We supply laser welding cells to machine builders, who fit them into their own production lines.
We need a six-axis laser welding robot arm, complete with its floor stand and welding head, as the core of these cells.

1. Volume: 300 a year.
2. Reach 1,480 mm from the first axis to the wrist centre. Payload 6 kg, with the welding head counted in it.
3. It serves two stations, with straight seams 1,000 mm to either side of its centre and 850 mm above the floor. It changes from one station to the other within 2 s.
4. It returns to a taught point within 0.1 mm.
5. The stand fits in an 850 mm circle and takes the six M16 anchors of our cell floors, on a 670 mm circle.
6. Arm, stand and head together weigh no more than 270 kg. One crane hook must lift the arm off its stand.
7. The tool face follows ISO 9409-1-63-4-M6, and takes 180 N in any direction during an emergency stop.
8. The laser is 1.5 kW at 1,064 nm, with a QBH fibre plug. The head weaves the beam at least 3 mm wide. Water comes at 3 bar in 6 mm hose, argon at 2 bar in 4 mm hose.
9. Our controller supplies 200 V to the motors and 24 V to the brakes. Nobody may be able to swap the power and signal plugs. After a night without power the robot must still know its position.
10. An operator changes the head's protective glass at the station, without disturbing the nozzle. Weld fume must stay out of the optics.
11. The maker is a general machine shop. Pieces longer than 800 mm fit only its gantry mill, which cannot cut iron or steel. It has no dies or permanent moulds for castings.

The designer's answer:

**What the seams and the payload ask**

The arm is sized fully stretched, with 6 kg centred 0.25 m beyond the wrist. I estimate the links with their drives at 21 kg (lower arm), 17 (elbow), 10 (forearm) and 3 (wrist).

- Shoulder: 9.81 × (21×0.33 + 17×0.70 + 10×1.1 + 3×1.35 + 6×1.58) = 425 N m.
- Turning between stations: up to 180°. At 106°/s that takes 1.70 s, which leaves 0.30 s for ramps, or 6.1 rad/s². The stretched arm has about 57 kg m², so 57 × 6.1 = 348 N m, in the ramps only.
- Emergency stop: 180 N at the tool face, 1.43 m from the shoulder, adds 257 N m to the links' own 332 N m. With the links slowed at twice their weight, that makes 2 × 332 + 257 = 921 N m. Sideways, the force takes 180 × 1.58 = 284 of J1's 780 N m. The other 496 can slow the links' 40 kg m² at 12 rad/s², and J1's stop ramp must stay below that.

**Choosing the arm's layout**

| Choice | Taken | Rejected, and why |
|---|---|---|
| Machine | Jointed arm | A gantry over seams 2 m apart cannot stand in an 850 mm circle |
| Elbow motor | At the elbow | At the shoulder it saves 4.9 × 9.81 × 0.65 = 31 N m of 425, but needs a parallel link |
| Wrist motors | On the forearm, with belts | A 102 mm motor in line with the last axis moves 6 kg out by 0.1 m. That adds 5.9 N m to 19, over J5's 22 |
| Forearm roll motor | Beside the axis | In line, it blocks the cable passage |

The shoulder is 150 mm ahead of J1. The lower arm is 650 mm, and the wrist centre is √(650² + 200²) = 680 mm from the elbow. Together that is 1,480 mm.

A 200 mm pedestal puts the shoulder 630 mm above the floor. Along the seams the wrist works 1,080 to 1,150 mm from the shoulder, inside the 1,330 mm of full stretch.

**Torque, axis by axis**

| Axis | Needs, N m | Rated / peak, N m | Drive |
|---|---|---|---|
| J1 | 348 in ramps | 314 / 780 | 750 W, cycloidal 164:1 |
| J2 | 425 | 627 / 1,500 | 1.5 kW, the same reducer |
| J3 | 128 | 286 / 700 | 1 kW, cycloidal 149:1 |
| J4 | 19 | 31 / 90 | 150 W, spur 44:92, strain wave 50:1 |
| J5 | 19 | 22 / 44 | 150 W, belt 16:28, strain wave 50:1 |
| J6 | 7.4 | 12.7 / 36 | 150 W, belt 1:1, mitre gears, strain wave 50:1 |

For J5, I place the 6 kg more exactly, which would add only 3 N m at the shoulder: the 3 kg head at its mirror, 354 mm from the axis, and 3 kg of umbilical pull at the bracket, 240 mm out. That is 17.5 N m, and the wrist itself adds about 1.5.

J1 and J2 share a reducer rated 784 N m, and 1,960 at start and stop. The reducers' own main bearings carry the links, so the big joints need no others. J5 also has a 6807 bearing opposite its reducer. Its outer ring floats, because the reducer already locates the wrist.

J4's two gears have 0.16 mm of backlash at 46 mm radius. The 50:1 stage behind them cuts that to 0.00007 rad, or 0.04 mm at worst, with the wrist bent and the focus 507 mm off the axis.

**A light arm on a heavy foot**

Base and turret are ductile iron: they are compact, hold the largest reducer seats and add little to the moving load. From the shoulder outward the links are aluminium. The lower arm is 830 mm long, so iron is ruled out by the gantry mill as well as by weight.

At its waist the lower arm is a box 136 × 82 mm with 9 mm walls and a section modulus near 120 cm³. The full 1,500 N m gives 1,500 / 120 = 12.5 MPa, and rounded corners raise that somewhat. Stiffness governs, not strength.

Eight M10 screws on a 100 mm circle join it to the shoulder reducer. At 30 kN each they hold 8 × 30 × 0.15 × 50 = 1,800 N m by friction. Under a bare 16 mm head the aluminium would see 283 MPa; a hardened 20 mm washer brings that to 137.

The pedestal is a hexagon of 10 and 12 mm plate, 740 mm across corners. At 1,500 N m the worst anchor pulls 2 × 1,500 / (6 × 0.335) = 1.5 kN.

**Pieces, materials and processes at 300 a year**

| Pieces | Material | Process | What it asks of the shape |
|---|---|---|---|
| Base, turret | Ductile iron | Sand casting, milling, bored reducer seats | 1.5° draft, cores |
| Lower arm, elbow, forearm and its covers, cowl | A356 | Sand casting, milling | Draft; paired seats of lower arm and forearm each open to one set-up |
| Pedestal plates | S235 | Laser cutting, welding | Square edges; top ground after welding |
| Connector box, all lids but the head's | DC01; pod lid S235 | Laser cutting, bending | 3 mm sheet |
| Wrist body, cap, stem, spacer | 6061-T6 | Turning, milling | Round seats from bar |
| Tool flange, trunnion, cross shaft, J4 gears | C45 | Turning; gears hobbed | Stepped rounds |
| Bracket, slide, head body, collimator, drawer | 6061-T6 | Milling | Outlines open to the cutter |
| Nozzle tube, nut, tip | Copper | Turning | Threads, knurls |

Motors, reducers, belts, mitre gears, bearings, lip seals, O-rings, connectors and optics are bought.

**Keeping the beam clean and the glass within reach**

The fibre ends 50 mm before a 50 mm collimating lens. A galvanometer mirror folds the beam into a 150 mm focusing lens, and the focus lies 4.6 mm beyond the nozzle. It weaves 4 mm wide. With the nozzle screwed right in, its narrowest bore, 5.5 mm, begins 15.6 mm from the focus. There the beam sweeps at most 4 + 10 × 15.6/150 = 5.0 mm.

The protective glass lies in a drawer that pulls out sideways after two M3 screws, while the nozzle holder stays in place. With the drawer out, fume would reach the focusing lens, so a second, fixed window is sealed in between them on an O-ring, and one screwed ring holds both lens and window. Its 2 mm of glass moves the focus 2 × (1 − 1/1.45) = 0.6 mm out, which is counted above. A PTFE ring pressed up by an O-ring seals under the drawer, and a gasket seals its front. O-rings close the other joints of the optics' room. Water runs through a drilled loop beside mirror and lens.

**Cables through four moving joints**

Power enters by a shell 28 socket and signals by a shell 22, so neither takes the other's plug. The two trunks, 13 and 9 mm, run round J1 in a circular energy chain to a plug block. Trunks of 10 and 8 mm go on, looping outside at shoulder and elbow and running inside the lower arm. Four 4.5 mm leads reach the wrist motors through a 21 mm tube on the J4 axis.

Absolute encoders keep count on a lithium cell: 2,400 mAh / 0.2 mA = 12,000 hours without power.

**Building and servicing it**

1. Weld the pedestal, then ream and grind its top.
2. Join base, J1 reducer and turret, with the first two trunks already in their chain, and lower them onto the pedestal. One hole in the turret's rim reaches each foot bolt in turn as J1 rotates. Then fit the J1 motor.
3. Add lower arm and elbow, each with its reducer and motor.
4. Build forearm and wrist on the bench. The wrist reducers come sealed, so their locating pins are pressed into the neighbouring pieces and slip into the reducers.
5. Bolt on the forearm, add the J4 gears, motor and cowl, draw in the other cables, grease, and set the zero marks.
6. Build the head on a clean bench and mount it last.

Slotted motor plates tension the belts. The battery comes out with the connector box's lid.

**Check against the brief**

| Need | Verdict |
|---|---|
| 300 a year | The processes suit it: patterns, no dies. The shop's machine hours for 300 sets are still to be worked out |
| Reach 1,480 mm; 6 kg | Met; J5 is the tightest, 19 of 22 N m |
| Seams; change within 2 s | Met by calculation |
| 0.1 mm | To be tested |
| 850 mm circle, anchors | Met: 740 mm, six holes on 670 |
| 270 kg | Met as an estimate: 239 kg |
| One hook | Met for strength: 173 kg on an M12 eyebolt good for 340; balance to be tested |
| Tool face, 180 N | ISO pattern met: 80 mm flange, 40 mm recess, M6 and a 6 mm pin hole on 63 mm. Force met at the face if the controller keeps the stop ramps: shoulder 921 of 1,500 N m, J5 21 of 44, J1 with its stop ramp below 12 rad/s² |
| Laser, weave, water, gas | Connections and 4 mm weave met; cooling to be tested |
| Supply, plugs, position | Met: 200 V motors with 24 V brakes; shells 28 and 22; 12,000 hours on the cell against one night |
| Glass, fume | Drawer met, with a fixed window over it; sealing to be tested |
| Shop limits | Met: only the lower arm is over 800 mm, and it is aluminium; all castings are poured in sand |

Weak spots:

- An emergency stop at three times the payload's weight, taken at the payload's own centre, asks 3 × 19 = 57 N m of J5, over its peak of 44. Stops must stay below 2.3 times the weight there. The buyer's controller must slow the drives on a ramp of at most twice the weight, 2 × 19 = 38 N m, and J1 below 12 rad/s², before the brakes drop; whether it can has to be asked, and the answer is still open. The longer stopping path, as well as a stop on the brakes alone after a power cut, has to be tested.
- J3's reducer is taken at 750 N m for stops against a 700 N m peak. The supplier must confirm that figure.
- J4 reaches 31 N m only if its gearing is 62% efficient: 0.48 × 104.5 × 0.62.
- With the fibre plugged in, J5 is limited to 65° up and 90° down, from 120 and 130, so that the plug clears the forearm.
- The cable loops at shoulder and elbow lie in the open. So do the head's fibre and hoses, for which the arm has only a hook on the pod lid and the threads for their clamps. Clamped guides must keep them all from snagging, yet leave slack for each joint's full travel. That is still missed: the guides' places and the length of each loop have to be worked out. The laser's interlock runs in the fibre's sheath and through the contacts of its socket, so that a break in the fibre or a drawn plug cuts the laser off.

The model that follows doesn't have the guides, and the robot cannot be released before they are in place.

design.py (build123d, millimetres) builds the pieces and their assembly, and ends with product, the parts list, where each made piece names the folder of its shop programs. Its other words: bodies: what moves as one, the first standing still; joins: how the copies of a body hold; joints: a tree, each at 0 in the pose drawn; couples: gears, screws, belts and cables; cables: drawn only; order: each copy with the way it comes from, and how far; show: about six seconds of the product at work; stands: false if it is held, hung or bolted down; mounted: what a wall, door or bench holds; yearly: how many are made in a year; spec: the ratings, loads, sizes and flows of such a product; drives: what moves each axis; tools: tool points with their payload. Part 1 of 5:

FILE: design.py
"""Six-axis laser welding robot, 1,480 mm reach and 6 kg payload, on its pedestal. It faces -y; the big motors point to +x."""

import math
from bisect import bisect
from dataclasses import dataclass, replace
from functools import cache
from itertools import accumulate, pairwise
from types import SimpleNamespace as Sizes

from build123d import *


# ---------------------------------------------------------------- how faces, holes and seats are described

PITCH = {3: 0.5, 4: 0.7, 5: 0.8, 6: 1, 8: 1.25, 10: 1.5, 12: 1.75, 16: 2}
CLEARANCE = {3: 3.4, 4: 4.5, 5: 5.5, 6: 6.6, 8: 9, 10: 11, 16: 17.5}
HEAD_D = {3: 5.5, 4: 7, 5: 8.5, 6: 10, 8: 13, 10: 16, 16: 24}
WAY = {"+X": (1, 0, 0), "-X": (-1, 0, 0), "+Y": (0, 1, 0), "-Y": (0, -1, 0), "+Z": (0, 0, 1), "-Z": (0, 0, -1)}
RIGHT = {"+X": "+Y", "-X": "-Y", "+Y": "-X", "-Y": "+X", "+Z": "+X", "-Z": "+X"}
DRILL_POINT = 0.3  # length of a 118 degree point, in diameters
LEAD_IN = 0.5  # chamfer at the mouth of every seat and on every spigot
PLAY = 0.03  # comes off every spigot
TIGHT = 0.07  # interference of a press fit
DIAMOND = Sizes(land=0.2, across=0.75, p6=0.02)  # of a locating pin: its relieved head, in diameters, and what its shank has over the hole
OVER = Rot(180, 0, 0)
ON_FLOOR = (Align.CENTER, Align.CENTER, Align.MIN)


def facing(way, x=0.0, y=0.0, z=0.0):
    """The face through (x, y, z) that looks along way."""
    return Plane((x, y, z), x_dir=WAY[RIGHT[way]], z_dir=WAY[way])


def point(frame, *at):
    return [round(v, 3) + 0.0 for v in (frame * Pos(*at)).position]


def polar(radius, angle):
    return radius * math.cos(math.radians(angle)), radius * math.sin(math.radians(angle))


def circle_of(d, count, start=0.0):
    """A bolt circle."""
    return [polar(d / 2, start + 360 * k / count) for k in range(count)]


def corners_of(width, height):
    return [(u * width / 2, v * height / 2) for u, v in ((1, 1), (-1, 1), (-1, -1), (1, -1))]


@dataclass
class Holes:
    """Like holes in one face: drilled, reamed or tapped. sink is a counterbore (diameter, depth), cone the diameter of a countersink."""

    face: Plane
    spots: list
    d: float
    depth: float
    kind: str = "drilled"
    through: bool = False
    sink: tuple = None
    fine: float = None
    cone: float = None

    @property
    def pitch(self):
        return self.fine or PITCH[self.d]

    @property
    def drill_d(self):
        return round(self.d - self.pitch + 0.01, 1) if self.kind == "tapped" else self.d - 0.2 * (self.kind == "reamed")

    @property
    def drill_depth(self):
        return self.depth + (0 if self.through or self.kind == "drilled" else 3 * self.pitch if self.kind == "tapped" else 0.6)

    def section(self):
        r, core = self.d / 2, self.drill_d / 2
        mouth = [(0, 0), (self.sink[0] / 2, 0), (self.sink[0] / 2, -self.sink[1]), (r, -self.sink[1])] if self.sink else [(0, 0), (r, 0)]
        if self.cone:
            mouth = [(0, 0), (self.cone / 2, 0), (r, r - self.cone / 2)]
        pilot = [(core, -self.depth), (core, -self.drill_depth)] if self.drill_depth > self.depth else []
        return [*mouth, (r, -self.depth), *pilot, (0, -self.drill_depth - (0 if self.through else DRILL_POINT * self.drill_d))]

    def places(self, above=0.0):
        """Where the screws or pins stand, so far above the face."""
        return [self.face.location * Pos(u, v, above) for u, v in self.spots]

    def heads(self):
        """Where the heads of the screws that pass through them bear."""
        return self.places(-self.sink[1] if self.sink else 0)

    def behind(self, above=0.0):
        """Where screws stand that come from the far side."""
        return [place * OVER for place in self.places(-self.depth - above)]

    def threads(self):
        ends = zip(self.places(), self.places(-self.depth))
        return [{"male": False, "d": self.d, "pitch": self.pitch, "from": point(a), "to": point(b)} for a, b in ends]


def tapped(face, spots, m, depth, **more):
    return Holes(face, spots, m, depth, "tapped", **more)


def cleared(face, spots, m, depth, **more):
    return Holes(face, spots, CLEARANCE[m], depth, through=True, **more)


def reamed(face, spots, d, depth, **more):
    return Holes(face, spots, d, depth, "reamed", **more)


def zero_mark(face, d=3):
    """One of two dimples that stand side by side at the zero of an axis. They find the motor's turn, and its encoder the rest."""
    return Holes(face, [(0, 0)], d, d / 2)


@dataclass
class Seat:
    """A stepped bore: (diameter, depth from the face) from the mouth inward. The diameters in fits are H7 and have a lead-in."""

    face: Plane
    steps: list
    fits: tuple = ()

    def section(self):
        corners, top = [(0, 0)], 0
        for d, depth in self.steps:
            corners += [(d / 2 + LEAD_IN, -top), (d / 2, -top - LEAD_IN)] if d in self.fits else [(d / 2, -top)]
            corners.append((d / 2, -depth))
            top = depth
        return [*corners, (0, -top)]


def stepped(start, *steps, inside=False, edge=LEAD_IN):
    """The (radius, z) corners of a turned outside or inside, from (diameter, z where it ends) steps; every sharp edge is chamfered."""
    corners, way = [], -1 if inside else 1
    for k, (d, end) in enumerate(steps):
        r, begin = d / 2, steps[k - 1][1] if k else start
        proud = [not 0 <= j < len(steps) or way * (d - steps[j][0]) > 2 * edge for j in (k - 1, k + 1)]
        corners += [(r - way * edge, begin), (r, begin + edge)] if proud[0] else [(r, begin)]
        corners += [(r, end - edge), (r - way * edge, end)] if proud[1] else [(r, end)]
    return list(dict.fromkeys(corners))


def step_drilled(start, *steps):
    """The corners of a passage from (diameter, z where it ends) steps; the point of each drill narrows it to the next."""
    corners = [(steps[0][0] / 2, start)]
    for (wide, end), (narrow, _) in pairwise(steps):
        corners += [(wide / 2, end), (narrow / 2, end + DRILL_POINT * (wide - narrow))]
    return [*corners, (steps[-1][0] / 2, steps[-1][1])]


# ---------------------------------------------------------------- axes

PEDESTAL_H = 200
J2_UP, J2_AHEAD = 430, 150
LOWER_ARM, J4_UP, FOREARM, WRIST = 650, 200, 650, 100
RIM_UP = 150  # underside of the turret above that of the base

# ---------------------------------------------------------------- bought drives

J1_MOTOR = Sizes(frame=80, spigot=70, circle=90, screw=6, flange=8, length=113, brake=36, cap_d=66, cap=25, shaft_d=19, shaft=35, plug=18)
J2_MOTOR = Sizes(frame=100, spigot=95, circle=115, screw=8, flange=10, length=156, brake=30, cap_d=72, cap=18, shaft_d=19, shaft=35, plug=14)
J3_MOTOR = Sizes(frame=100, spigot=95, circle=115, screw=8, flange=10, length=116, brake=46, cap_d=72, cap=24, shaft_d=19, shaft=35, plug=14)
WRIST_MOTOR = Sizes(frame=40, spigot=30, circle=46, screw=4, flange=5, length=86, brake=32, cap_d=36, cap=16, shaft_d=8, shaft=25, plug=9)
MOTOR_SPIGOT = 3
J3_CAP_COLLAR = (84, 8)  # the step at the foot of its encoder cap
J1_SOCKET_FLANGE = Sizes(w=26, proud=1.5, screws=corners_of(19, 19))  # under its power plug
BIG_KEY, SMALL_KEY = Sizes(w=6, out=2.5, room=0.3), Sizes(w=3, out=1.2, room=0.2)  # DIN 6885 for 19 and 8 mm shafts: width, height over the shaft, room over that

# Cycloidal reducers, measured from the motor's flange: wall, then seat (back of the case flange), then output (face of the carrier).
MOTOR_WALL = 20
MAIN_GEAR = Sizes(d=190, spigot=160, circle=175, screw=8, seat=42, flange=24, output=90, carrier=128, bolt_circle=100, bolt=10)
ELBOW_GEAR = Sizes(d=145, spigot=124, circle=135, screw=6, seat=38, flange=18, output=76, carrier=100, bolt_circle=76, bolt=8)
CASE_SCREWS, CARRIER_SCREWS, CARRIER_PROUD, CARRIER_PILOT = 12, 8, 4, 3
CARRIER_DOWEL, CARRIER_DOWEL_DEEP = 8, 10  # it clocks the link; sealing compound lies between link and carrier
O_RING_CORD, O_RING_GROOVE, O_RING_AT = 2.5, (2, 3.3), 30
INPUT_GEAR = Sizes(hub_d=35, begin=6, hub_end=38, stem_d=24, end=55)
INPUT_SEAL = Sizes(bore=35, d=47, width=7, floor=13)
GREASE_PLUG = (8, 1, 8)  # taper plugs: thread, pitch and length
INLET_AT, OUTLET_AT = 57, 32  # grease goes in beside the motor, passes the discs, and leaves through the carrier and its link
SEAL_WASHER = (6.2, 10, 1)  # under the screw that passes through the input gear

# Strain wave reducers: the hollow one of J4 from its output face, those of J5 and J6 from the front of their flange.
ROLL_GEAR = Sizes(d=110, circle=102, screws=12, flange=24, spigot=85, back=58, back_circle=72, shaft_d=42, bore=29, shaft_end=76, shaft_circle=35.5)
WRIST_GEAR = Sizes(d=79, circle=71, flange=11, spigot=63, front=24, output_d=46, output=28, bolt_circle=27, boss_d=30, boss=14, shoulder=15, key_at=22, shaft_end=28)


def case_spots(gear):
    return circle_of(gear.circle, CASE_SCREWS, 15)


def carrier_spots(gear):
    return circle_of(gear.bolt_circle, CARRIER_SCREWS, 22.5)


def carrier_ports(gear, angle):
    """The spot of the dowel, toward angle, and across from it that of the grease outlet."""
    return polar(gear.bolt_circle / 2, angle), polar(-OUTLET_AT, angle)


def grease_port(face, depth, spot=(0, 0), **more):
    return tapped(face, [spot], GREASE_PLUG[0], depth, through=True, fine=GREASE_PLUG[1], **more)


def motor_spots(motor):
    return circle_of(motor.circle, 4, 45)


def drive_seats(face, motor, gear, mouth, recess=None):
    """What a casting has for the motor on face and the reducer behind it; mouth is how far behind face the casting ends."""
    back = Plane(face.origin - face.z_dir * mouth, x_dir=face.x_dir, z_dir=-face.z_dir)
    over, depth = ([recess], recess[1]) if recess else ([], 0)
    motor_steps = [(motor.spigot, MOTOR_SPIGOT + 1), (INPUT_SEAL.d, INPUT_SEAL.floor), (INPUT_SEAL.bore + 5, MOTOR_WALL)]
    return Sizes(
        motor=Seat(face.offset(depth), over + [(d, depth + z) for d, z in motor_steps], (motor.spigot, INPUT_SEAL.d)),
        gear=Seat(back, [(gear.d + 2, mouth - gear.seat), (gear.spigot, mouth - MOTOR_WALL)], (gear.spigot,)),
        motor_holes=tapped(face, motor_spots(motor), motor.screw, motor.flange + 2),
        case_holes=tapped(back.offset(gear.seat - mouth), case_spots(gear), gear.screw, 2.5 * gear.screw),
        grease_holes=grease_port(face, MOTOR_WALL, (0, INLET_AT)),
    )


# ---------------------------------------------------------------- pedestal; radii are to the corners, one of which points forward

PLATE_T = 10
FLOOR_R, FLOOR_OPENING = 370, 300  # the opening lets the torch in
PAD_D, PAD_T, ANCHOR_D = 44, 5, 18
ANCHORS = circle_of(670, 6, 30)  # M16 floor anchors
WALL_APOTHEM = 229
WALL_W = 2 * (WALL_APOTHEM - PLATE_T) * math.tan(math.radians(30))  # the six plates meet at their inner edges, and are welded in the open corners
TOP_R, TOP_T, TOP_OPENING = 298, 12, 200
TOP_GROUND = TOP_T - 0.5  # it is ground flat after welding and left bare under the feet, so that they also earth the pedestal
WALL_H = PEDESTAL_H - PAD_T - PLATE_T - TOP_GROUND
GUSSET = [(10, 0), (64, 0), (64, 8), (6, 104), (0, 104), (0, 10)]
FOOT_BOLTS, FOOT_DOWELS = corners_of(280, 280), [(150, 110), (-150, -110)]
TOP_HOLES = cleared(facing("+Z", z=TOP_GROUND), FOOT_BOLTS, 16, TOP_GROUND)
TOP_DOWEL_HOLES = reamed(TOP_HOLES.face, FOOT_DOWELS, 12, TOP_GROUND, through=True)
WELD_NUT = Sizes(m=16, af=24, h=13)  # DIN 929, under the top plate

# ---------------------------------------------------------------- base, from its underside

DRAFT, COVE, BLEND = 1.5, 2.5, 8  # of the castings: degrees, the radius in inside corners, and where one body flows into another
FOOT_W, FOOT_T, FOOT_RELIEF, FOOT_COVE = 332, 24, (108, 3), 6
DRUM_R, DRUM_H, DRUM_WALL = 164, RIM_UP - 3, 14
TURRET_MOTOR_Z = 58
BASE_SEAT_Z = RIM_UP + TURRET_MOTOR_Z - MAIN_GEAR.output
BASE_BOSS_R, BASE_BOSS_T = 78, 20  # the boss that carries the J1 reducer
NECK_W, NECK_H, NECK_END = 140, 116, 240
NECK_WINDOW, NECK_CORNER, NECK_MID = (100, 72), 12, 64
BASE_STOP = Sizes(met_at=157, front=146, back=205)  # the J1 buffer lies flat on its sides after so many degrees
BASE_MARK = zero_mark(facing("+Y", y=BASE_STOP.back - 0.5, z=DRUM_H - 7))
BASE_SEAT = Seat(facing("+Z", z=BASE_SEAT_Z + CARRIER_PILOT), [(MAIN_GEAR.carrier, CARRIER_PILOT)], (MAIN_GEAR.carrier,))
BASE_CARRIER_HOLES = cleared(facing("-Z", z=BASE_SEAT_Z - BASE_BOSS_T - 2), carrier_spots(MAIN_GEAR), 10, BASE_BOSS_T + 2, sink=(18, 2))
BASE_DOWEL_SPOT, BASE_OUTLET_SPOT = carrier_ports(MAIN_GEAR, 0)
BASE_CARRIER_DOWEL = reamed(facing("+Z", z=BASE_SEAT_Z), [BASE_DOWEL_SPOT], CARRIER_DOWEL, CARRIER_DOWEL_DEEP)
# From the outlet under the boss a hose leads the old grease through a window and across the well to a plug in the drum
BASE_OUTLET = grease_port(BASE_CARRIER_HOLES.face, BASE_CARRIER_HOLES.depth, BASE_OUTLET_SPOT, sink=BASE_CARRIER_HOLES.sink)
HOSE_Z, HOSE_WINDOW_D = 45, 20
DRUM_OUTLET = grease_port(facing("-X", 0.5 - DRUM_R, 0, HOSE_Z), DRUM_WALL + 3.5)
BASE_FOOT_HOLES = cleared(facing("+Z", z=FOOT_T), FOOT_BOLTS, 16, FOOT_T, sink=(26, 10))
BASE_DOWEL_HOLES = reamed(facing("-Z"), [(x, -y) for x, y in FOOT_DOWELS], 12, 11)
BASE_DRAINS = cleared(facing("+Z", z=FOOT_T), circle_of(232, 4, 45), 6, FOOT_T - 10)
BOX_PILLARS = corners_of(120, 52)
BASE_BOX_HOLES = tapped(facing("+Y", y=NECK_END, z=NECK_MID), BOX_PILLARS, 5, 10)
EARTH_WASHER = (5.3, 10, 1)  # serrated, so that it bites through the paint
BASE_EARTH_THREAD = tapped(BASE_BOX_HOLES.face, [(BOX_PILLARS[0][0], 0)], 5, 10)

# The J1 loop runs in a circular energy chain, which carries its own upper run and lays the lower one down on a liner. Its bend moves half as far as J1,
# from 58 to -98 degrees, so the lower run never reaches the grease hose at 180
CHAIN = Sizes(r=115, w=36, h=20, room=(28, 15), bend=40, ends_at=70, run=90, bracket=26, lug=10, screws=(6, 20))
LINER = Sizes(inner=91, outer=138, t=3)
CHAIN_END = Rot(0, 0, CHAIN.ends_at)  # x runs outward, y out of the end brackets
CHAIN_LOW = FOOT_T + LINER.t + CHAIN.h / 2
CHAIN_HIGH = CHAIN_LOW + 2 * CHAIN.bend
CHAIN_FOOT_SPOTS, CHAIN_RISER_SPOTS = ([tuple(point(CHAIN_END, CHAIN.r + x, y)[:2]) for y in CHAIN.screws] for x in (CHAIN.w / 2, CHAIN.w / 4))
BASE_CHAIN_THREADS = tapped(facing("-Z", z=FOOT_T - BASE_DRAINS.depth), [(x, -y) for x, y in CHAIN_FOOT_SPOTS], 5, BASE_DRAINS.depth, through=True)
CHAIN_RISER_THREADS = tapped(facing("+Z", z=RIM_UP), CHAIN_RISER_SPOTS, 5, 12)

# Connector box, from the middle of the neck's face
SHEET_T, SHEET_BEND = 3, 3
BOX_W, BOX_H, BOX_DEPTH, BOX_NOTCH = 190, 110, 106, (36, 14)
PANEL_SEAL = Sizes(t=3, gap=2)  # a foam strip all round the panel's rim
PANEL_W, PANEL_FRONT, PANEL_CORNER = BOX_W - 2 * (SHEET_T + PANEL_SEAL.gap), SHEET_T + PANEL_SEAL.gap, SHEET_BEND - PANEL_SEAL.gap
PILLAR_AF, PILLAR_STUD = 8, 10
SOCKET = Sizes(d=35, hole=35.5, flange=40, screws=corners_of(31.8, 31.8))  # MIL-DTL-26482, shell 22
POWER_SOCKET = Sizes(d=44.5, hole=45, flange=50.8, screws=corners_of(39.7, 39.7))  # MIL-DTL-5015, shell 28; neither takes the other's plug
SOCKET_T, SOCKET_INSIDE, SOCKET_OUTSIDE = 3, 16, 18
SIGNAL_AT, POWER_AT = (66, 0), (14, 0)
PANEL_SOCKETS = [(SOCKET, SIGNAL_AT), (POWER_SOCKET, POWER_AT)]
# The sockets stand behind the panel, on nut plates, so that it comes off over them and leaves them on their trunks
SOCKET_HOLES = cleared(facing("+Z", z=BOX_DEPTH), [(u + du, v + dv) for socket, (u, v) in PANEL_SOCKETS for du, dv in socket.screws], 3, SHEET_T)
SOCKET_Z, NUT_PLATE_T = BOX_DEPTH - SHEET_T - SOCKET_T, 3
# The lid lies flush on a gasket, over a window in the panel's top. It brings the battery out with it, and opens the way to fuse, sockets and earth screws
BOX_LID = Sizes(w=182, length=102, middle=53, window=(152, 66, 6), screws=[(u, v) for u in (-83, 0, 83) for v in (-40, 40)])
LID_GASKET = Sizes(t=2, gap=1.5, length=94)
BOX_LID_FACE = facing("+Y", 0, BOX_H / 2 - SHEET_T, BOX_LID.middle)
BOX_LID_HOLES = cleared(facing("+Z", z=SHEET_T), BOX_LID.screws, 4, SHEET_T, cone=9)
BOX_LID_THREADS = tapped(BOX_LID_FACE.offset(-LID_GASKET.gap), BOX_LID.screws, 4, SHEET_T, through=True)
PANEL_TOP = BOX_LID_THREADS.face.origin.Y
LID_EARTH_THREAD = tapped(BOX_LID_HOLES.face, [(45, 17)], 4, SHEET_T, through=True)
PANEL_EARTH_THREAD = tapped(SOCKET_HOLES.face, [(-30, 33)], 4, SHEET_T, through=True)
EARTH_STUD_L, EARTH_NUT, STUD_WASHER = 10, Sizes(m=4, af=7, h=3.2), (4.3, 8, 1)  # the sheet is left bare under each stud's serrated washer, and under each socket
GRIP_D, GRIP_BORES, BOX_GRIP_AT = 42, [(-6.5, 13), (8, 9)], (22, -6)  # the split grommets at both ends of the J1 loop: a hole that passes the plugs, and place and size of each trunk
BOARD_SIZE, BOARD_T, BOARD_HOLES, BOARD_AT = (64, 38), 1.6, corners_of(55, 29), (-50, 0)
BOARD_PLUGS = [(20, 8), (-20, 8)]  # harness and battery
STANDOFF_D, STANDOFF_L = 4.2, 8
STANDOFF_SPOTS = [(BOARD_AT[0] + u, BOARD_AT[1] + v) for u, v in BOARD_HOLES]
STANDOFF_HOLES = Holes(SOCKET_HOLES.face, STANDOFF_SPOTS, STANDOFF_D, SHEET_T, through=True)
BATTERY = Sizes(w=20, length=56, h=20, ears=76, ear_t=3)
BATTERY_THREADS = tapped(Plane((-10, -13, 0), x_dir=WAY["+Y"], z_dir=WAY["-Z"]), [(0, 33), (0, -33)], 3, SHEET_T, through=True)

# ---------------------------------------------------------------- turret, from its underside

RIM_R, RIM_T = 218, 16
MARK_PAD = (50, RIM_R + 2)  # width and y of the milled pad that bears the J1 zero mark
# Three DIN 580 M10 eyebolts, 45 across and good for 230 kg each, lift base and turret from the tub's floor. Set screws then close their holes
LIFT_HOLES = tapped(facing("+Z", z=RIM_T), [polar(139, a) for a in (175, 45, 300)], 10, RIM_T, through=True, sink=(26, 1.5))
KEY_HOLE = Holes(facing("-Z"), [polar(math.hypot(*FOOT_BOLTS[0]), -165)], 18, RIM_T + 1, through=True)  # for the driver: it stands over a foot bolt with J1 at -120, -30, 60 and 150
TUB_R, TUB_H, TUB_WALL = 180, 95, 11
HUB_R = 106
CHEEK_Z, CHEEK_R, CHEEK_X, CHEEK_PLATE = J2_UP - RIM_UP, 105, (-84, -20), 16
CHEEK_BACK = -53
SHOULDER_MOTOR_X = -26
SHIELD_ROWS = [(RIM_T - 2, 0, 0), (55, 0, 0), (95, -2, -2), (140, -16, -17), (186, -34, -38), (235, -48, -62), (CHEEK_Z + 10, -52, -74)]  # z, and x and y of the wall's centre
SHIELD_EDGE = [(CHEEK_X[1], CHEEK_Z + 5), (2, 248), (34, 206), (90, 156), (135, 118), (165, 101), (190, 96)]  # x, z of the edge that sweeps up to the cheek
FORK_BOSS_Y, FORK_BOSS_X, FORK_BOSS_W = (-60, 20), 188, 20
FORK_HOLES = tapped(facing("+X", FORK_BOSS_X), [(y, z) for y in FORK_BOSS_Y for z in (30, 80)], 6, 9)
LIFT_LUG = [(TUB_R - 5, 10), (208, 10), (208, 24), (231, 24, 6), (231, 50, 20), (215, 96, 14), (TUB_R - 5, 96)]
LIFT_LUG_T, LIFT_LUG_ANGLE = 18, 216
CHEEK_STOP = [(-J2_AHEAD + 95, CHEEK_Z + 10), (-J2_AHEAD + 138, CHEEK_Z + 14, 4), (-J2_AHEAD + 138, CHEEK_Z - 4, 4), (-J2_AHEAD + 90, CHEEK_Z - 45)]
J1_SEATS = drive_seats(Plane((0, 0, TURRET_MOTOR_Z), x_dir=WAY["-Y"], z_dir=WAY["+Z"]), J1_MOTOR, MAIN_GEAR, TURRET_MOTOR_Z)
J1_PAD = Sizes(w=84, corner=15, h=6)  # the milled island under the J1 motor
J1_SEATS.grease_holes = grease_port(J1_SEATS.motor.face.offset(-J1_PAD.h), MOTOR_WALL - J1_PAD.h, (0, -INLET_AT))
J2_SEATS = drive_seats(facing("+X", SHOULDER_MOTOR_X, -J2_AHEAD, CHEEK_Z), J2_MOTOR, MAIN_GEAR, SHOULDER_MOTOR_X - CHEEK_X[0], (142, CHEEK_X[1] - SHOULDER_MOTOR_X))
J2_SEATS.case_holes = replace(J2_SEATS.case_holes, depth=MAIN_GEAR.seat + CHEEK_X[1] - SHOULDER_MOTOR_X, through=True)
TURRET_MARKS = [zero_mark(facing("+Y", y=MARK_PAD[1], z=RIM_T / 2)), zero_mark(facing("-Y", CHEEK_X[0] + 6, -J2_AHEAD - CHEEK_R, CHEEK_Z))]
LID_T, LID_FRONT, LID_BOSS_R = 3, 50, 9
LID_WING = (100, 166, -22)  # over the plug block: x to x, and its front
TURRET_LID_HOLES = tapped(facing("+Z", z=TUB_H), [polar(TUB_R - 11, a) for a in (24, 68, 112, 156)], 5, 9)
TURRET_CABLE_WAY, GRIP_TURN = Seat(facing("-Z", *point(CHAIN_END, CHAIN.r, 75)), [(GRIP_D + 8, 8), (GRIP_D, RIM_T)]), 190
HUB_TOP = TURRET_MOTOR_Z - J1_PAD.h
TRUNK_CLAMP = Sizes(t=14, begin=-6, end=30, h=29, lift=19, lane=18)  # holds the fixed end of the J2 loop; from its screw
TRUNK_CLAMP_HOLE = tapped(facing("+Z", 0, 72, HUB_TOP), [(0, 0)], 5, 7.5)
ARM_TRUNKS = [(-4.2, 10), (5.2, 8)]  # place beside the other, and size
TURRET_CHAIN_HOLES = cleared(facing("+Z", z=RIM_T), CHAIN_RISER_SPOTS, 5, RIM_T, sink=(11, 1.5))
# The tub drains outward through its wall, so that nothing drops into the well
TURRET_DRAINS = [Holes(Plane((*polar(TUB_R + 10, a), RIM_T + 4.5), z_dir=(*polar(1, a), 0)), [(0, 0)], 8, 28, through=True) for a in (135, 180)]

# The plug block lies on the hub beside the J1 motor. Each cable has a plug of its own: the trunks behind, the leads of J1 and J2 in front
PLUG_BLOCK = Sizes(x=102, y=-12, w=104, length=48, h=41)
PLUG_BLOCK_HOLES = cleared(facing("+Z", z=PLUG_BLOCK.h), [(-44, 0), (-24, 0)], 5, PLUG_BLOCK.h, sink=(10, 7.5))
TURRET_BLOCK_HOLES = tapped(facing("+Z", PLUG_BLOCK.x, PLUG_BLOCK.y, HUB_TOP), PLUG_BLOCK_HOLES.spots, 5, 8)
PORT_L, PLUG_RING = 12, (2, 22)  # length of a socket, and from where to where the coupling ring lies
PLUGS = {
    "Trunk": Sizes(thread=33.3, pitch=1.4, ring=38.4, back=24, length=46, grams=75, name="plug MIL-DTL-83723 series III, shell 20, 41 contacts of 7.5 A"),
    "Arm": Sizes(thread=27, pitch=1.4, ring=32.2, back=20, length=42, grams=50, name="plug MIL-DTL-83723 series III, shell 16, 24 contacts of 7.5 A"),
    "Motor": Sizes(thread=23, pitch=1, ring=26, back=20, length=46, grams=60, name="servo power plug M23, 6 contacts of 28 A"),
    "Signal": Sizes(thread=12, pitch=1, ring=16, back=14, length=40, grams=15, name="shielded plug M12 IEC 61076-2-101, 17 contacts"),
}


@dataclass
class Port:
    """A socket of the plug block, with its plug."""

    plug: str
    way: str
    x: float
    lift: float = 0

    @property
    def face(self):
        return facing(self.way, self.x, WAY[self.way][1] * PLUG_BLOCK.length / 2, PLUG_BLOCK.h / 2 + self.lift)

    def thread(self):
        size, at = PLUGS[self.plug], self.face.location
        return {"male": True, "d": size.thread, "pitch": size.pitch, "from": point(at, 0, 0, PORT_L), "to": point(at)}


PORTS = {
    "base power": Port("Trunk", "+Y", 28), "arm power": Port("Arm", "+Y", -36), "arm signal": Port("Signal", "+Y", -6, -11), "base signal": Port("Signal", "+Y", -6, 11),
    "J1 power": Port("Motor", "-Y", -36), "J2 power": Port("Motor", "-Y", 20), "J1 signal": Port("Signal", "-Y", -8, -11), "J2 signal": Port("Signal", "-Y", -8, 11),
}

# Stop buffers: width, height and thickness. Those of J1 and J3 sit in pockets that take their thrust, under two 12.9 screws; that of J2 is a cap over a cast lug.
J1_BUFFER, J2_BUFFER, J3_BUFFER = (40, 30, 23), (52, 40, 24), (40, 22, 52)
BUFFER_POCKET, BUFFER_GRIP, BUFFER_SPOTS = 8, 11, [(-10, 0), (10, 0)]
J2_LUG = (36, 30, 20)
J1_BUFFER_HOLES = tapped(facing("-Z", 0, -186, BUFFER_POCKET), BUFFER_SPOTS, 8, RIM_T + 6 - BUFFER_POCKET, through=True)

# ---------------------------------------------------------------- lower arm, from J2; x as in the robot

ARM_PARTING, ARM_WALL, ARM_HUB_R, ARM_TOP_R = -102, 9, 104, 76
ARM_ROWS = [  # z, half the width, outer and inner x, and how full the section is inside and outside
    (-ARM_HUB_R, 104, -153, -88, (7, 5)), (20, 102, -153, -88, (7, 5)), (110, 89, -158, -88, (7, 4.5)), (185, 78, -170, -88, (6, 4.5)),
    (255, 72, -171, -88, (6, 4.5)), (360, 68, -167, -85, (6, 4.5)), (440, 69, -157, -76, (6, 4.5)), (520, 76, -133, -64, (6, 4.5)),
    (575, 77, -118, -64, (7, 4.5)), (635, 76, -116, -64, (7, 4.5)), (LOWER_ARM + ARM_TOP_R, 76, -116, -64, (7, 4.5)),
]
ARM_ROOM = (112, 538)  # hollow between these heights
ARM_FACE_X, ARM_TOP_FACE_X = CHEEK_X[0] - 2, -62
ELBOW_MOTOR_X = 4
J2_OUTPUT_X, J3_OUTPUT_X = SHOULDER_MOTOR_X - MAIN_GEAR.output, ELBOW_MOTOR_X - ELBOW_GEAR.output
ARM_WEB = 16
J2_DEEP, J3_DEEP = ARM_FACE_X - J2_OUTPUT_X, ARM_TOP_FACE_X - J3_OUTPUT_X
RELIEF_D, RELIEF_DEPTH = 50, 1.5  # left as cast in the middle of each web, where the fixture's screws bear
ARM_J2_SEAT = Seat(facing("+X", ARM_FACE_X), [(MAIN_GEAR.d + 3, 16), (MAIN_GEAR.spigot + 3, J2_DEEP - CARRIER_PILOT), (MAIN_GEAR.carrier, J2_DEEP)], (MAIN_GEAR.carrier,))
ARM_J3_SEAT = Seat(facing("+X", ARM_TOP_FACE_X, 0, LOWER_ARM), [(ELBOW_GEAR.spigot + 3, J3_DEEP - CARRIER_PILOT), (ELBOW_GEAR.carrier, J3_DEEP)], (ELBOW_GEAR.carrier,))
# The far side, with its wells, windows and lids
HUB_LID = Sizes(d=148, circle=135, well=122, x=-149)
TOP_LID = Sizes(d=122, circle=109, well=96, x=-114)
CABLE_LID = Sizes(d=76, circle=63, well=50, grommet=26)
GROMMET_OVER = 0.4  # over the size of its hole
GROMMETS = {  # hole, wall, and the place and size of each cable that it grips
    "Box": (GRIP_D, SHEET_T, GRIP_BORES),
    "Turret": (GRIP_D, RIM_T - TURRET_CABLE_WAY.steps[0][1], GRIP_BORES),
    "Arm": (CABLE_LID.grommet, LID_T, [(-side, d) for side, d in ARM_TRUNKS]),
    "Trough": (16, 7.5, [(-2.4, 4.5), (2.4, 4.5)]),
}
ARM_WINDOWS, WINDOW_BOSS = [(200, -170), (420, -164)], 16  # z and x
SPOT_LIFT = 9
ARM_J2_WELL = Seat(facing("-X", HUB_LID.x - SPOT_LIFT), [(HUB_LID.d + 2, SPOT_LIFT), (HUB_LID.well, SPOT_LIFT + J2_OUTPUT_X - ARM_WEB - HUB_LID.x)])
ARM_J3_WELL = Seat(facing("-X", TOP_LID.x - SPOT_LIFT, 0, LOWER_ARM), [(TOP_LID.d + 2, SPOT_LIFT), (TOP_LID.well, SPOT_LIFT + J3_OUTPUT_X - ARM_WEB - TOP_LID.x)])
ARM_J2_HOLES = cleared(facing("-X", J2_OUTPUT_X - ARM_WEB), carrier_spots(MAIN_GEAR), MAIN_GEAR.bolt, ARM_WEB)
ARM_J3_HOLES = cleared(facing("-X", J3_OUTPUT_X - ARM_WEB, 0, LOWER_ARM), carrier_spots(ELBOW_GEAR), ELBOW_GEAR.bolt, ARM_WEB)
J2_WASHER, J3_WASHER = (10.5, 20, 2), (8.4, 16, 1.6)  # hardened, so that the heads of the carrier screws don't sink into the aluminium
ARM_FIXTURE_HOLES = [cleared(holes.face.offset(-RELIEF_DEPTH), circle_of(26, 3, 90), 6, ARM_WEB - 2 * RELIEF_DEPTH) for holes in (ARM_J2_HOLES, ARM_J3_HOLES)]
ARM_GATE_PAD = (facing("-Z", ARM_PARTING, 0, -ARM_HUB_R - 1), 26)  # face and diameter of the pad through which it is poured
ARM_CARRIER_DOWELS, ARM_OUTLETS = [], []
for holes, gear, angle in ((ARM_J2_HOLES, MAIN_GEAR, 90), (ARM_J3_HOLES, ELBOW_GEAR, -90)):
    dowel_spot, outlet_spot = carrier_ports(gear, angle)
    ARM_CARRIER_DOWELS.append(reamed(facing("+X", *holes.face.offset(-ARM_WEB).origin), [dowel_spot], CARRIER_DOWEL, CARRIER_DOWEL_DEEP))
    ARM_OUTLETS.append(grease_port(holes.face, ARM_WEB, outlet_spot))
ARM_MARKS = [zero_mark(facing("-Y", ARM_FACE_X - 6, 2 - ARM_HUB_R)), zero_mark(facing("+Y", ARM_TOP_FACE_X - 5, ARM_TOP_R - 3.5, LOWER_ARM))]
ARM_EARTH_THREAD, ARM_EARTH_BOSS = tapped(facing("-X", -172, 0, 146), [(0, 0)], 5, 8.5), 18
HUB_LID_HOLES = tapped(facing("-X", HUB_LID.x), circle_of(HUB_LID.circle, 4, 45), 4, 9)
TOP_LID_HOLES = tapped(facing("-X", TOP_LID.x, 0, LOWER_ARM), circle_of(TOP_LID.circle, 4, 45), 4, 9)
CABLE_LID_HOLES = [tapped(facing("-X", x - 2, 0, z), circle_of(CABLE_LID.circle, 4, 45), 4, 9) for z, x in ARM_WINDOWS]
J2_BUFFER_SEAT = facing("+X", ARM_FACE_X, 0, 132)
J2_BUFFER_HOLE = tapped(J2_BUFFER_SEAT.offset(J2_LUG[2]), [(0, 0)], 6, 13)
J3_BUFFER_HOLES = tapped(facing("+X", ARM_TOP_FACE_X - BUFFER_POCKET, 0, LOWER_ARM - 93), BUFFER_SPOTS, 8, 16)

# ---------------------------------------------------------------- elbow, from J3

BARREL_R, BARREL_HALF, CUP_D = 79, 60, 142
ROLL_R, ROLL_DROP, ROLL_FRONT, ROLL_BACK = 71, 8, -204, -118  # the barrel's centre lies below the J4 axis
ROLL_OUTPUT_Y = ROLL_FRONT - 5
ELBOW_NECK_ROWS = [(-34, -62, 20, -28, 55), (0, -84, 20, -32, 56), (40, -123, -10, -40, 55), (75, -156, -56, -47, 53), (100, -179, -91, -51, 51), (122, -191, -121, -52, 49), (170, -195, -123, -50, 47)]  # z, y, y, x, x
ELBOW_WALL = 7
J3_SEATS = drive_seats(facing("+X", ELBOW_MOTOR_X), J3_MOTOR, ELBOW_GEAR, ELBOW_MOTOR_X + BARREL_HALF, (CUP_D, BARREL_HALF - ELBOW_MOTOR_X))
CUP_WINDOW = (142, 26, 26)  # angle from +y, x and diameter: the J3 leads pass from the neck into the cup
ELBOW_STOP = Sizes(angle=42, reach=104, w=18, far=-56, near=0)  # the J3 buffer meets this lug one way and the neck the other
ELBOW_PAD = Sizes(angle=215, reach=BARREL_R + 1.5, w=26, far=-52, near=0)  # low on the barrel's front
ELBOW_LUG = Sizes(y=26, z=-82, length=36, h=32, half=14)  # under the barrel
ELBOW_MARKS = [zero_mark(facing("+Y", 5 - BARREL_HALF, BARREL_R - 1)), zero_mark(facing("+Z", 0, ROLL_FRONT + 4, J4_UP - ROLL_DROP + ROLL_R))]
HATCH = Sizes(d=60, well=44, y=-100, z=62, x=57, depth=9, ring_at=-4.5, heel=52)  # an O-ring holds the plug, and a blade gets under its rim beyond the heel
POD = Sizes(d=74, circle=61, well=48, y=-160, z=146, x=-134)
BUSH = (18, 20, 11)  # bore, diameter and length of the sleeves in the pod's outlet and the cowl's inlet
POD_GUIDE = (26, 62, 68, 18)  # width, drop, reach and return of the hose guide on the pod's lid
POD_ANCHOR = Sizes(w=44, back=76, grip=62, reach=84, slot=11)  # the lid's other tail, whose grommet holds the J3 loop
POD_OUTLET = Holes(facing("+Y", -88, POD.y + POD.d / 2 + 2, POD.z), [(0, 0)], 20, 22, through=True)
POD_SOCKET_THREADS = tapped(facing("+Z", z=SHEET_T), circle_of(2 * math.hypot(*SOCKET.screws[0]), 4), 3, SHEET_T, through=True)
POD_EARTH_THREAD = tapped(facing("-Z"), [(-52, 0)], 4, SHEET_T, through=True)
HATCH_SEAT = Seat(facing("+X", HATCH.x, HATCH.y, HATCH.z), [(HATCH.well, 14)], (HATCH.well,))
HATCH_OUTSIDE = stepped(-HATCH.depth, (HATCH.well - 2 * PLAY, 0), (HATCH.heel, 1), (HATCH.d, 3))
POD_HOLES = tapped(facing("-X", POD.x, POD.y, POD.z), circle_of(POD.circle, 4, 45), 4, 9)
FEEDER_PADS = [(-194, -168, 66, 56), (-161, -120, 66, 54)]  # y to y, half width, height over J4
FEEDER_HOLES = [tapped(facing("+Z", 0, y, J4_UP + top - 1), [(10 - half, 0), (half - 10, 0)], 6, 10) for y, (_, _, half, top) in zip((-181, -150), FEEDER_PADS)]  # for the umbilical's carrier

# The arm is lifted off its pedestal by one DIN 580 M12 eyebolt (340 kg) on the roll barrel. With J2 at -25 and J3 at 25 it stands over the centre of gravity
EYE_PAD = Sizes(y=-165, half=17, top=76)  # its height is over J4
EYE_THREAD = tapped(facing("+Z", 0, EYE_PAD.y, J4_UP + EYE_PAD.top), [(0, 0)], 12, 23, sink=(31, 2))

# J4 spur stage and its case, which is filled with grease and open to the reducer. Lip seals run on the motor's shaft and the cable tube, a gasket lies under
# the cover, and O-rings close the reducer's spigot, its output face and the tube's collar. The motor's two screws are set with thread sealant
SPUR_MODULE, PINION_TEETH, WHEEL_TEETH, BACKLASH = 1, 44, 92, 0.08
SPUR_CENTRES = SPUR_MODULE * (PINION_TEETH + WHEEL_TEETH) / 2
PINION_ANGLE = 192  # on the gear face: to the left and a little low
PINION_AT = polar(SPUR_CENTRES, PINION_ANGLE)
WHEEL_W, WHEEL_PILOT, PINION_W, PINION_HUB, PINION_GAP = 9, 2, 10, (20, 7), 1
ROLL_WALL = 10
GEAR_FLOOR_Y = ROLL_OUTPUT_Y + ROLL_GEAR.back + ROLL_WALL
GEAR_ROOM_R, LOBE_R, LOBE_FRONT = (49, 25), 35, -147
ROLL_SEAT = Seat(facing("-Y", 0, ROLL_FRONT, J4_UP), [(ROLL_GEAR.d + 3, 25), (ROLL_GEAR.spigot, ROLL_GEAR.back - 5), (ROLL_GEAR.shaft_d + 6, GEAR_FLOOR_Y - ROLL_FRONT)], (ROLL_GEAR.spigot,))
GEAR_FACE = facing("+Y", 0, ROLL_BACK, J4_UP)
GEAR_ROOMS = [Seat(Plane(GEAR_FACE.location * Pos(*at)), [(2 * r, ROLL_BACK - GEAR_FLOOR_Y)]) for at, r in zip(((0, 0), PINION_AT), GEAR_ROOM_R)]
GEAR_CASE = [(0, -ROLL_DROP, ROLL_R), (*PINION_AT, LOBE_R)]
GEAR_CASE_PORTS = [
    grease_port(facing("+Z", -6, ROLL_BACK - 12, J4_UP - ROLL_DROP + ROLL_R), ROLL_R - ROLL_DROP - GEAR_ROOM_R[0] + 2),
    grease_port(facing("-X", -ROLL_R, ROLL_BACK - 12, J4_UP - ROLL_DROP), ROLL_R - GEAR_ROOM_R[0] + 3),
]
ROLL_CASE_HOLES = cleared(facing("+Y", 0, GEAR_FLOOR_Y, J4_UP), circle_of(ROLL_GEAR.back_circle, 8, 22.5), 4, ROLL_WALL)
COVER_T, COVER_CIRCLE, LOBE_CIRCLE, GEAR_GASKET_T = 8, 112, 59, 0.5
COVER_SPOTS, COWL_SPOTS = [polar(COVER_CIRCLE / 2, a) for a in (50, 150, 234, 335)], [polar(COVER_CIRCLE / 2, a) for a in (10, 100, 305)]
COVER_SPOTS += [(PINION_AT[0] + u, PINION_AT[1] + v) for u, v in (polar(LOBE_CIRCLE / 2, PINION_ANGLE + a) for a in (-82, 0, 82))]
COVER_DOWELS = [polar(COVER_CIRCLE / 2, a) for a in (125, 280)]
GEAR_CASE_HOLES = tapped(GEAR_FACE, COVER_SPOTS + COWL_SPOTS, 4, 11)
GEAR_CASE_DOWELS = reamed(GEAR_FACE, COVER_DOWELS, 4, 7)
TUBE_SEAL, MOTOR_SEAL = Sizes(bore=25, d=32, width=4), Sizes(bore=8, d=14, width=4, floor=7.2)
TUBE_BORE, TUBE_COLLAR, TUBE_END = 21, (50, 8), ROLL_BACK + GEAR_GASKET_T + COVER_T + 2 - ROLL_OUTPUT_Y
COLLAR_RING_AT, ROLL_RING_AT = -4.8, 44  # from the reducer's output face
TUBE_DOWEL_HOLE = reamed(facing("-Z", z=-TUBE_COLLAR[1]), [(0, 18)], 4, 5)  # its dowel makes the tube turn with the forearm
TUBE_OUTSIDE = stepped(-TUBE_COLLAR[1], (TUBE_COLLAR[0] - PLAY, 0), (TUBE_SEAL.bore, TUBE_END))
TUBE_INSIDE = stepped(-TUBE_COLLAR[1], (TUBE_BORE, TUBE_END), inside=True)
COVER_TOP = facing("+Z", z=COVER_T)
COVER_HOLES = cleared(COVER_TOP, COVER_SPOTS, 4, COVER_T, sink=(8, 4.5))
COVER_COWL_HOLES = cleared(COVER_TOP, COWL_SPOTS, 4, COVER_T)
COVER_DOWEL_HOLES = reamed(COVER_TOP, COVER_DOWELS, 4, COVER_T, through=True)
COVER_MOTOR_STEPS = [(WRIST_MOTOR.spigot, MOTOR_SEAL.floor - MOTOR_SEAL.width), (MOTOR_SEAL.d, MOTOR_SEAL.floor), (MOTOR_SEAL.bore + 3, COVER_T)]

COVER_MOTOR_SEAT = Seat(facing("+Z", *PINION_AT, COVER_T), COVER_MOTOR_STEPS, (WRIST_MOTOR.spigot, MOTOR_SEAL.d))
COVER_MOTOR_HOLES = tapped(COVER_MOTOR_SEAT.face, motor_spots(WRIST_MOTOR)[::2], 4, COVER_T, through=True)
COVER_SEAL_SEAT = Seat(COVER_TOP, [(TUBE_SEAL.d, TUBE_SEAL.width), (TUBE_SEAL.bore + 2, COVER_T)], (TUBE_SEAL.d,))
WHEEL_OUTSIDE = stepped(0, (SPUR_MODULE * (WHEEL_TEETH + 2), WHEEL_W), edge=0.3)
WHEEL_INSIDE = stepped(0, (ROLL_GEAR.shaft_d, WHEEL_PILOT), (ROLL_GEAR.bore, WHEEL_W), inside=True, edge=0.3)
WHEEL_HOLES = cleared(facing("+Z", z=WHEEL_W), circle_of(ROLL_GEAR.shaft_circle, 4, 45), 3, WHEEL_W - WHEEL_PILOT)
PINION_OUTSIDE = stepped(0, (SPUR_MODULE * (PINION_TEETH + 2), PINION_W), (PINION_HUB[0], PINION_W + PINION_HUB[1]), edge=0.3)
PINION_INSIDE = stepped(0, (WRIST_MOTOR.shaft_d, PINION_W + PINION_HUB[1]), inside=True, edge=0.3)
PINION_THREAD = tapped(facing("+X", PINION_HUB[0] / 2, 0, PINION_W + PINION_HUB[1] / 2), [(0, 0)], 4, PINION_HUB[0] / 2 - 3, through=True)

# Cowl over the J4 motor; z runs back from the gear cover. Each row has the two arcs of its outline.
COWL_WALL, COWL_FOOT = 4, 8
COWL_ROWS = [(0, GEAR_CASE), (30, [(-8, -13, 63), (-65, -14, 36)]), (65, [(-20, -14, 53), (-63, -14, 37)]), (100, [(-27, -14, 48), (-62, -14, 39)]), (130, [(-30, -14, 47), (-61, -14, 40)])]
COWL_DOME = [(6, 2), (10, 7), (12, 14)]  # how far each further row lies behind the last, and how far it is drawn in
COWL_PARTING = -12
COWL_WINDOW = (-66, -38, 14, 108)  # open beyond this x, from y to y, back to this z
COWL_HOLES = cleared(facing("+Z", z=72), COWL_SPOTS, 4, 72, sink=(8, 72 - COWL_FOOT))
COWL_INLET = Holes(facing("+X", 58, -26, 40), [(0, 0)], 20, 36, through=True)
COWL_SLOT_W = 10  # from the inlet to the mouth, so that the cowl comes off its leads

# ---------------------------------------------------------------- forearm, from the wrist centre; y runs back to the elbow

FOREARM_ROOT = FOREARM + ROLL_FRONT - 1
FOREARM_OUTLINE = [(0, 0, 52), (278, -306, -300), (312, -50, -42), (368, -21, 11), (428, -20, 12), (402, 51, 38), (300, -507, 600)]  # y, z and radius of its arcs; hollow ones are negative
FORK_X, WEB_X, SEAT_X, RIM_X, SIDE_X = 44, 53, 51, 72, 84
RIM_DRAFT, RIM_W, SIDE_WALL, SCREW_BOSS_R = 1.6, 7, 4, 6
BRIDGE_FRONT, BRIDGE_UNDER = 200, 20
TUNNELS = [(208, 348, 26, 73, 6), (356, 418, 26, 72, 16)]  # through the arch: y to y, z to z, corner; the first takes the motors
SHOVEL = [(285, 2), (394, -57), (408, -ROLL_R - ROLL_DROP - 2)]
TROUGH_Z, ROOT_WALL = -22, 18
ARCH_LUG = (146, 166, 66, 84)  # y to y, outer x, top
RIM_SCREWS = [(-42, -14), (36, 49), (121, 64), (217, 79), (338, 83), (429, 40), (366, -22), (264, 3), (147, -16), (49, -35)]
SIDE_SLOT = (385, 0, 46, 10)  # y, z, length, width
SIDE_VENT, SIDE_DIMPLE = (-33, -5), (92, 2)  # y, z
ROLL_PILOT = 4
COLLAR_FLOOR = ROLL_PILOT + TUBE_COLLAR[1] + 0.1
ROOT_STEPS = [(ROLL_GEAR.d, ROLL_PILOT), (TUBE_COLLAR[0] + 2 * O_RING_GROOVE[1], ROLL_PILOT + O_RING_GROOVE[0]), (TUBE_COLLAR[0], COLLAR_FLOOR), (TUBE_BORE + 1, ROOT_WALL)]
FOREARM_SEAT = Seat(facing("+Y", y=FOREARM_ROOT), ROOT_STEPS, (ROLL_GEAR.d, TUBE_COLLAR[0]))
FOREARM_TUBE_HOLE = Holes(FOREARM_SEAT.face.offset(-COLLAR_FLOOR), [(u, -v) for u, v in TUBE_DOWEL_HOLE.spots], 4.1, ROOT_WALL - COLLAR_FLOOR, through=True)
FOREARM_ROLL_HOLES = tapped(FOREARM_SEAT.face.offset(-ROLL_PILOT), circle_of(ROLL_GEAR.circle, ROLL_GEAR.screws, 15), 4, 9)
FOREARM_DOWEL_HOLE = reamed(FOREARM_ROLL_HOLES.face, [(0, ROLL_GEAR.circle / 2)], 4, 6)
FOREARM_MARKS = [zero_mark(facing("+Z", 0, FOREARM_ROOT - 3, ROLL_R - ROLL_DROP - 1)), zero_mark(facing("-Y", -FORK_X - 4, 1 - FOREARM_OUTLINE[0][2]))]
FOREARM_CABLE_HOLES = Holes(facing("-Z", z=BRIDGE_UNDER), [(-14, -260), (14, -295.6)], 16, 9, through=True)
ARCH_LUG_HOLES = tapped(facing("+Z", 0, (ARCH_LUG[0] + ARCH_LUG[1]) / 2, ARCH_LUG[3] + 0.5), [(x, 0) for x in (-FORK_X - 8, FORK_X + 8)], 5, 7.5)
SIDES = {"left": facing("+X"), "right": facing("-X")}


def on_side(side, spots):
    """(y, z) spots as that side's face has them."""
    return [(y if side == "left" else -y, z) for y, z in spots]


RIM_HOLES = {side: tapped(face.offset(RIM_X), on_side(side, RIM_SCREWS), 4, 10) for side, face in SIDES.items()}
SIDE_HOLES = {side: cleared(face.offset(SIDE_X), on_side(side, RIM_SCREWS), 4, SIDE_X - RIM_X, sink=(8, 6)) for side, face in SIDES.items()}
SIDE_VENTS = {side: Holes(face.offset(SIDE_X), on_side(side, [SIDE_VENT]), 5, SIDE_WALL, through=True) for side, face in SIDES.items()}
SIDE_DIMPLES = {side: Holes(face.offset(SIDE_X), on_side(side, [SIDE_DIMPLE]), 5, 0.5) for side, face in SIDES.items()}

# Belt drives: HTD 5M, 9 wide; J5 on the right, J6 on the left
BELT_PITCH, BELT_W, BELT_BACK, PITCH_LINE = 5, 9, 1.7, 0.57
SMALL_TEETH, LARGE_TEETH = 16, 28
GROOVE = Sizes(depth=2.2, floor_r=1.65, tip_r=0.48, tips=4.32)  # ISO 13050 H5M; tips is the span between the centres of the two tip radii
PULLEY_X, PULLEY_W, PULLEY_FLANGE = 66, 13, 1.8
BELT_LENGTH, DRIVEN_TEETH = {"right": 590, "left": 730}, {"right": LARGE_TEETH, "left": SMALL_TEETH}
MOTOR_Z = 50


def pulley_r(teeth):
    return teeth * BELT_PITCH / math.tau - PITCH_LINE


def motor_y(side):
    """Where the belt's length puts the motor."""
    free = (BELT_LENGTH[side] - BELT_PITCH * (SMALL_TEETH + DRIVEN_TEETH[side]) / 2) / 2
    centres = free - (pulley_r(DRIVEN_TEETH[side]) - pulley_r(SMALL_TEETH)) ** 2 / (2 * free)
    return math.sqrt(centres**2 - MOTOR_Z**2)


# Both covers are spot-faced inside, over the ends of the pulleys and their shafts
PULLEY_RELIEF, PULLEY_RELIEFS = 1, [(0, 0, 50), *((motor_y(side), MOTOR_Z, 40) for side in SIDES)]  # depth; y, z and diameter
MOTOR_PLATE = Sizes(w=50, above=22, below=41, t=5, slots=[(-13, -33), (13, -33)], slot=(10, 4.5))
PLATE_HOLES = {side: tapped(face.offset(SEAT_X), on_side(side, [(motor_y(side) + u, MOTOR_Z + v) for u, v in MOTOR_PLATE.slots]), 4, SEAT_X - FORK_X + 3, through=True) for side, face in SIDES.items()}
TRUNNION = Sizes(d=72, t=6, spigot=50, circle=61)
NOSE_SEATS = {side: Seat(SIDES[side].offset(RIM_X), [(WRIST_GEAR.d + 2, RIM_X - SEAT_X), (d, RIM_X - FORK_X)], (d,)) for side, d in (("right", WRIST_GEAR.spigot), ("left", TRUNNION.spigot))}
NOSE_HOLES = {side: tapped(SIDES[side].offset(SEAT_X), circle_of(d, 6, 30), 4, SEAT_X - FORK_X, through=True) for side, d in (("right", WRIST_GEAR.circle), ("left", TRUNNION.circle))}
FOREARM_TOOLING = reamed(SIDES["left"].offset(WEB_X), [(70, 15), (405, 3)], 6, 4)  # they take the pins of the fixture in which the fork is line-bored

# ---------------------------------------------------------------- wrist, from its centre

WRIST_D, WRIST_HALF, WRIST_BACK_R, WRIST_FRONT = 94, 42.5, 38, 50
WRIST_PANEL = (37, 18, 34, 1)  # sunk panel in the left side: how far forward, length, height, depth
SUPPORT_BEARING, SHAFT_BEARING = Sizes(bore=35, d=47, width=7), Sizes(bore=8, d=22, width=7)  # 6807 and 608
SHAFT_SEAL = Sizes(bore=8, d=18, width=5, floor=51)  # between the two 608, it keeps the mitre gears' grease off the belt
SUPPORT_X, SUPPORT_FLOAT = 35, 0.4  # the J5 reducer locates the wrist, so the support bearing's outer ring floats
MITRE = Sizes(teeth=20, module=1, face=4.5, hub_d=18, back=37, screw_at=30)
MITRE_SHIM = (8.1, 14, 1)  # DIN 988, behind the J6 gear; its thickness is picked for 0.05 of backlash
SHOULDER_D, K5 = 11, 0.004  # of the 8 mm shafts: their shoulders, and what they have over a bearing's bore
J5_OUTPUT_X, WRIST_WEB, GEAR_PILOT = SEAT_X - WRIST_GEAR.output, 6, 2
J6_AT = 53  # front of the J6 reducer's flange
WRIST_J5_SEAT = Seat(facing("-X", -WRIST_HALF), [(WRIST_GEAR.spigot + 2, WRIST_HALF - J5_OUTPUT_X - GEAR_PILOT), (WRIST_GEAR.output_d + 2, WRIST_HALF - J5_OUTPUT_X)])
WRIST_ROOM = Seat(facing("+X", WRIST_HALF), [(SUPPORT_BEARING.d, WRIST_HALF - SUPPORT_X + SUPPORT_FLOAT), (43, WRIST_HALF + J5_OUTPUT_X - WRIST_WEB)], (SUPPORT_BEARING.d,))
J6_DEEP = WRIST_FRONT - J6_AT + WRIST_GEAR.flange
WRIST_J6_SEAT = Seat(facing("-Y", y=-WRIST_FRONT), [(WRIST_GEAR.d, J6_DEEP), (WRIST_GEAR.boss_d + 2, J6_DEEP + 4), (24, WRIST_FRONT - 14)], (WRIST_GEAR.d,))
OUTPUT_SPOTS, UNIT_SPOTS = circle_of(WRIST_GEAR.bolt_circle, 6, 30), circle_of(WRIST_GEAR.circle, 6, 30)
WRIST_J5_HOLES = cleared(facing("-X", -J5_OUTPUT_X), OUTPUT_SPOTS, 5, WRIST_WEB)
WRIST_J6_HOLES = tapped(WRIST_J6_SEAT.face.offset(-J6_DEEP), UNIT_SPOTS, 4, 8)
# The wrist reducers come sealed: their pins are pressed into the wrist body and the tool flange on the bench, and slip into the outputs
OUTPUT_DOWEL_AT, OUTPUT_DOWEL_L = WRIST_GEAR.bolt_circle / 2, 10
CENTRE_PIN = Sizes(d=10, head=10, shank_d=8, g6=0.01, p6=0.02)  # g6 comes off its head, p6 is what its shank has over the hole
WRIST_J5_DOWEL = reamed(WRIST_J5_HOLES.face, [(-OUTPUT_DOWEL_AT, 0)], 4, WRIST_WEB, through=True)
WRIST_J5_CENTRE = reamed(WRIST_J5_HOLES.face, [(0, 0)], CENTRE_PIN.shank_d, WRIST_WEB, through=True)  # in line with the bearing's seat; its dowel centres the body on the reducer
# Grease goes in and out of the mitre gears' room here; sealing compound lies between the body and each reducer
WRIST_PORTS = [grease_port(Plane((8, *polar(WRIST_BACK_R, a)), x_dir=WAY["+X"], z_dir=(0, *polar(1, a))), WRIST_BACK_R - 20) for a in (60, -60)]


def pulley_outside(teeth):
    return stepped(0, (2 * pulley_r(teeth) + 5, PULLEY_FLANGE), (2 * pulley_r(teeth) + 0.6, PULLEY_W), edge=0.2)


def pulley_thread(teeth):
    """For the set screw over the key, in the floor of a groove."""
    return tapped(facing("+X", pulley_r(teeth), 0, PULLEY_W / 2), [(0, 0)], 3, pulley_r(teeth) - 3, through=True)


PULLEY_INSIDE = stepped(0, (WRIST_MOTOR.shaft_d, PULLEY_W), inside=True, edge=0.3)
MOTOR_PLATE_THREADS = tapped(facing("+Z", z=MOTOR_PLATE.t), motor_spots(WRIST_MOTOR)[::2], 4, MOTOR_PLATE.t, through=True)

# Trunnion and cross shaft; z runs out along the J5 axis from the wrist centre.
TRUNNION_END, BOSS_D, BOSS_END = SEAT_X + TRUNNION.t, 30, PULLEY_X - 2
SUPPORT_END = SUPPORT_X + SUPPORT_BEARING.width
TRUNNION_OUTSIDE = stepped(SUPPORT_X, (SUPPORT_BEARING.bore - PLAY, SUPPORT_END), (SUPPORT_BEARING.bore + 3, FORK_X), (TRUNNION.spigot - PLAY, SEAT_X), (TRUNNION.d, TRUNNION_END), (BOSS_D, BOSS_END))
TRUNNION_INSIDE = stepped(
    SUPPORT_X, (SHAFT_BEARING.d, MITRE.back + SHAFT_BEARING.width), (SHAFT_SEAL.d, SHAFT_SEAL.floor), (SHAFT_SEAL.d - 4, SHAFT_SEAL.floor + 3),
    (SHAFT_BEARING.d - 3, BOSS_END - SHAFT_BEARING.width), (SHAFT_BEARING.d, BOSS_END), inside=True, edge=0.3,
)
TRUNNION_HOLES = cleared(facing("+Z", z=TRUNNION_END), NOSE_HOLES["left"].spots, 4, TRUNNION.t)
CROSS_BEGIN, CROSS_END = 18, PULLEY_X + PULLEY_W
CROSS_OUTSIDE = stepped(CROSS_BEGIN, (SHAFT_BEARING.bore + K5, BOSS_END), (SHOULDER_D, PULLEY_X), (SHAFT_BEARING.bore - PLAY / 3, CROSS_END), edge=0.3)
CROSS_KEYS, KEY_L = (MITRE.screw_at, PULLEY_X + PULLEY_W / 2), 10
MOTOR_KEY_AT, MOTOR_KEY_L = -16, 16  # of the wrist motors; that of J4 goes in once the shaft is through its seal
KEY_TOP = WRIST_MOTOR.shaft_d / 2 + SMALL_KEY.out
KEY_FLOOR = KEY_TOP - SMALL_KEY.w
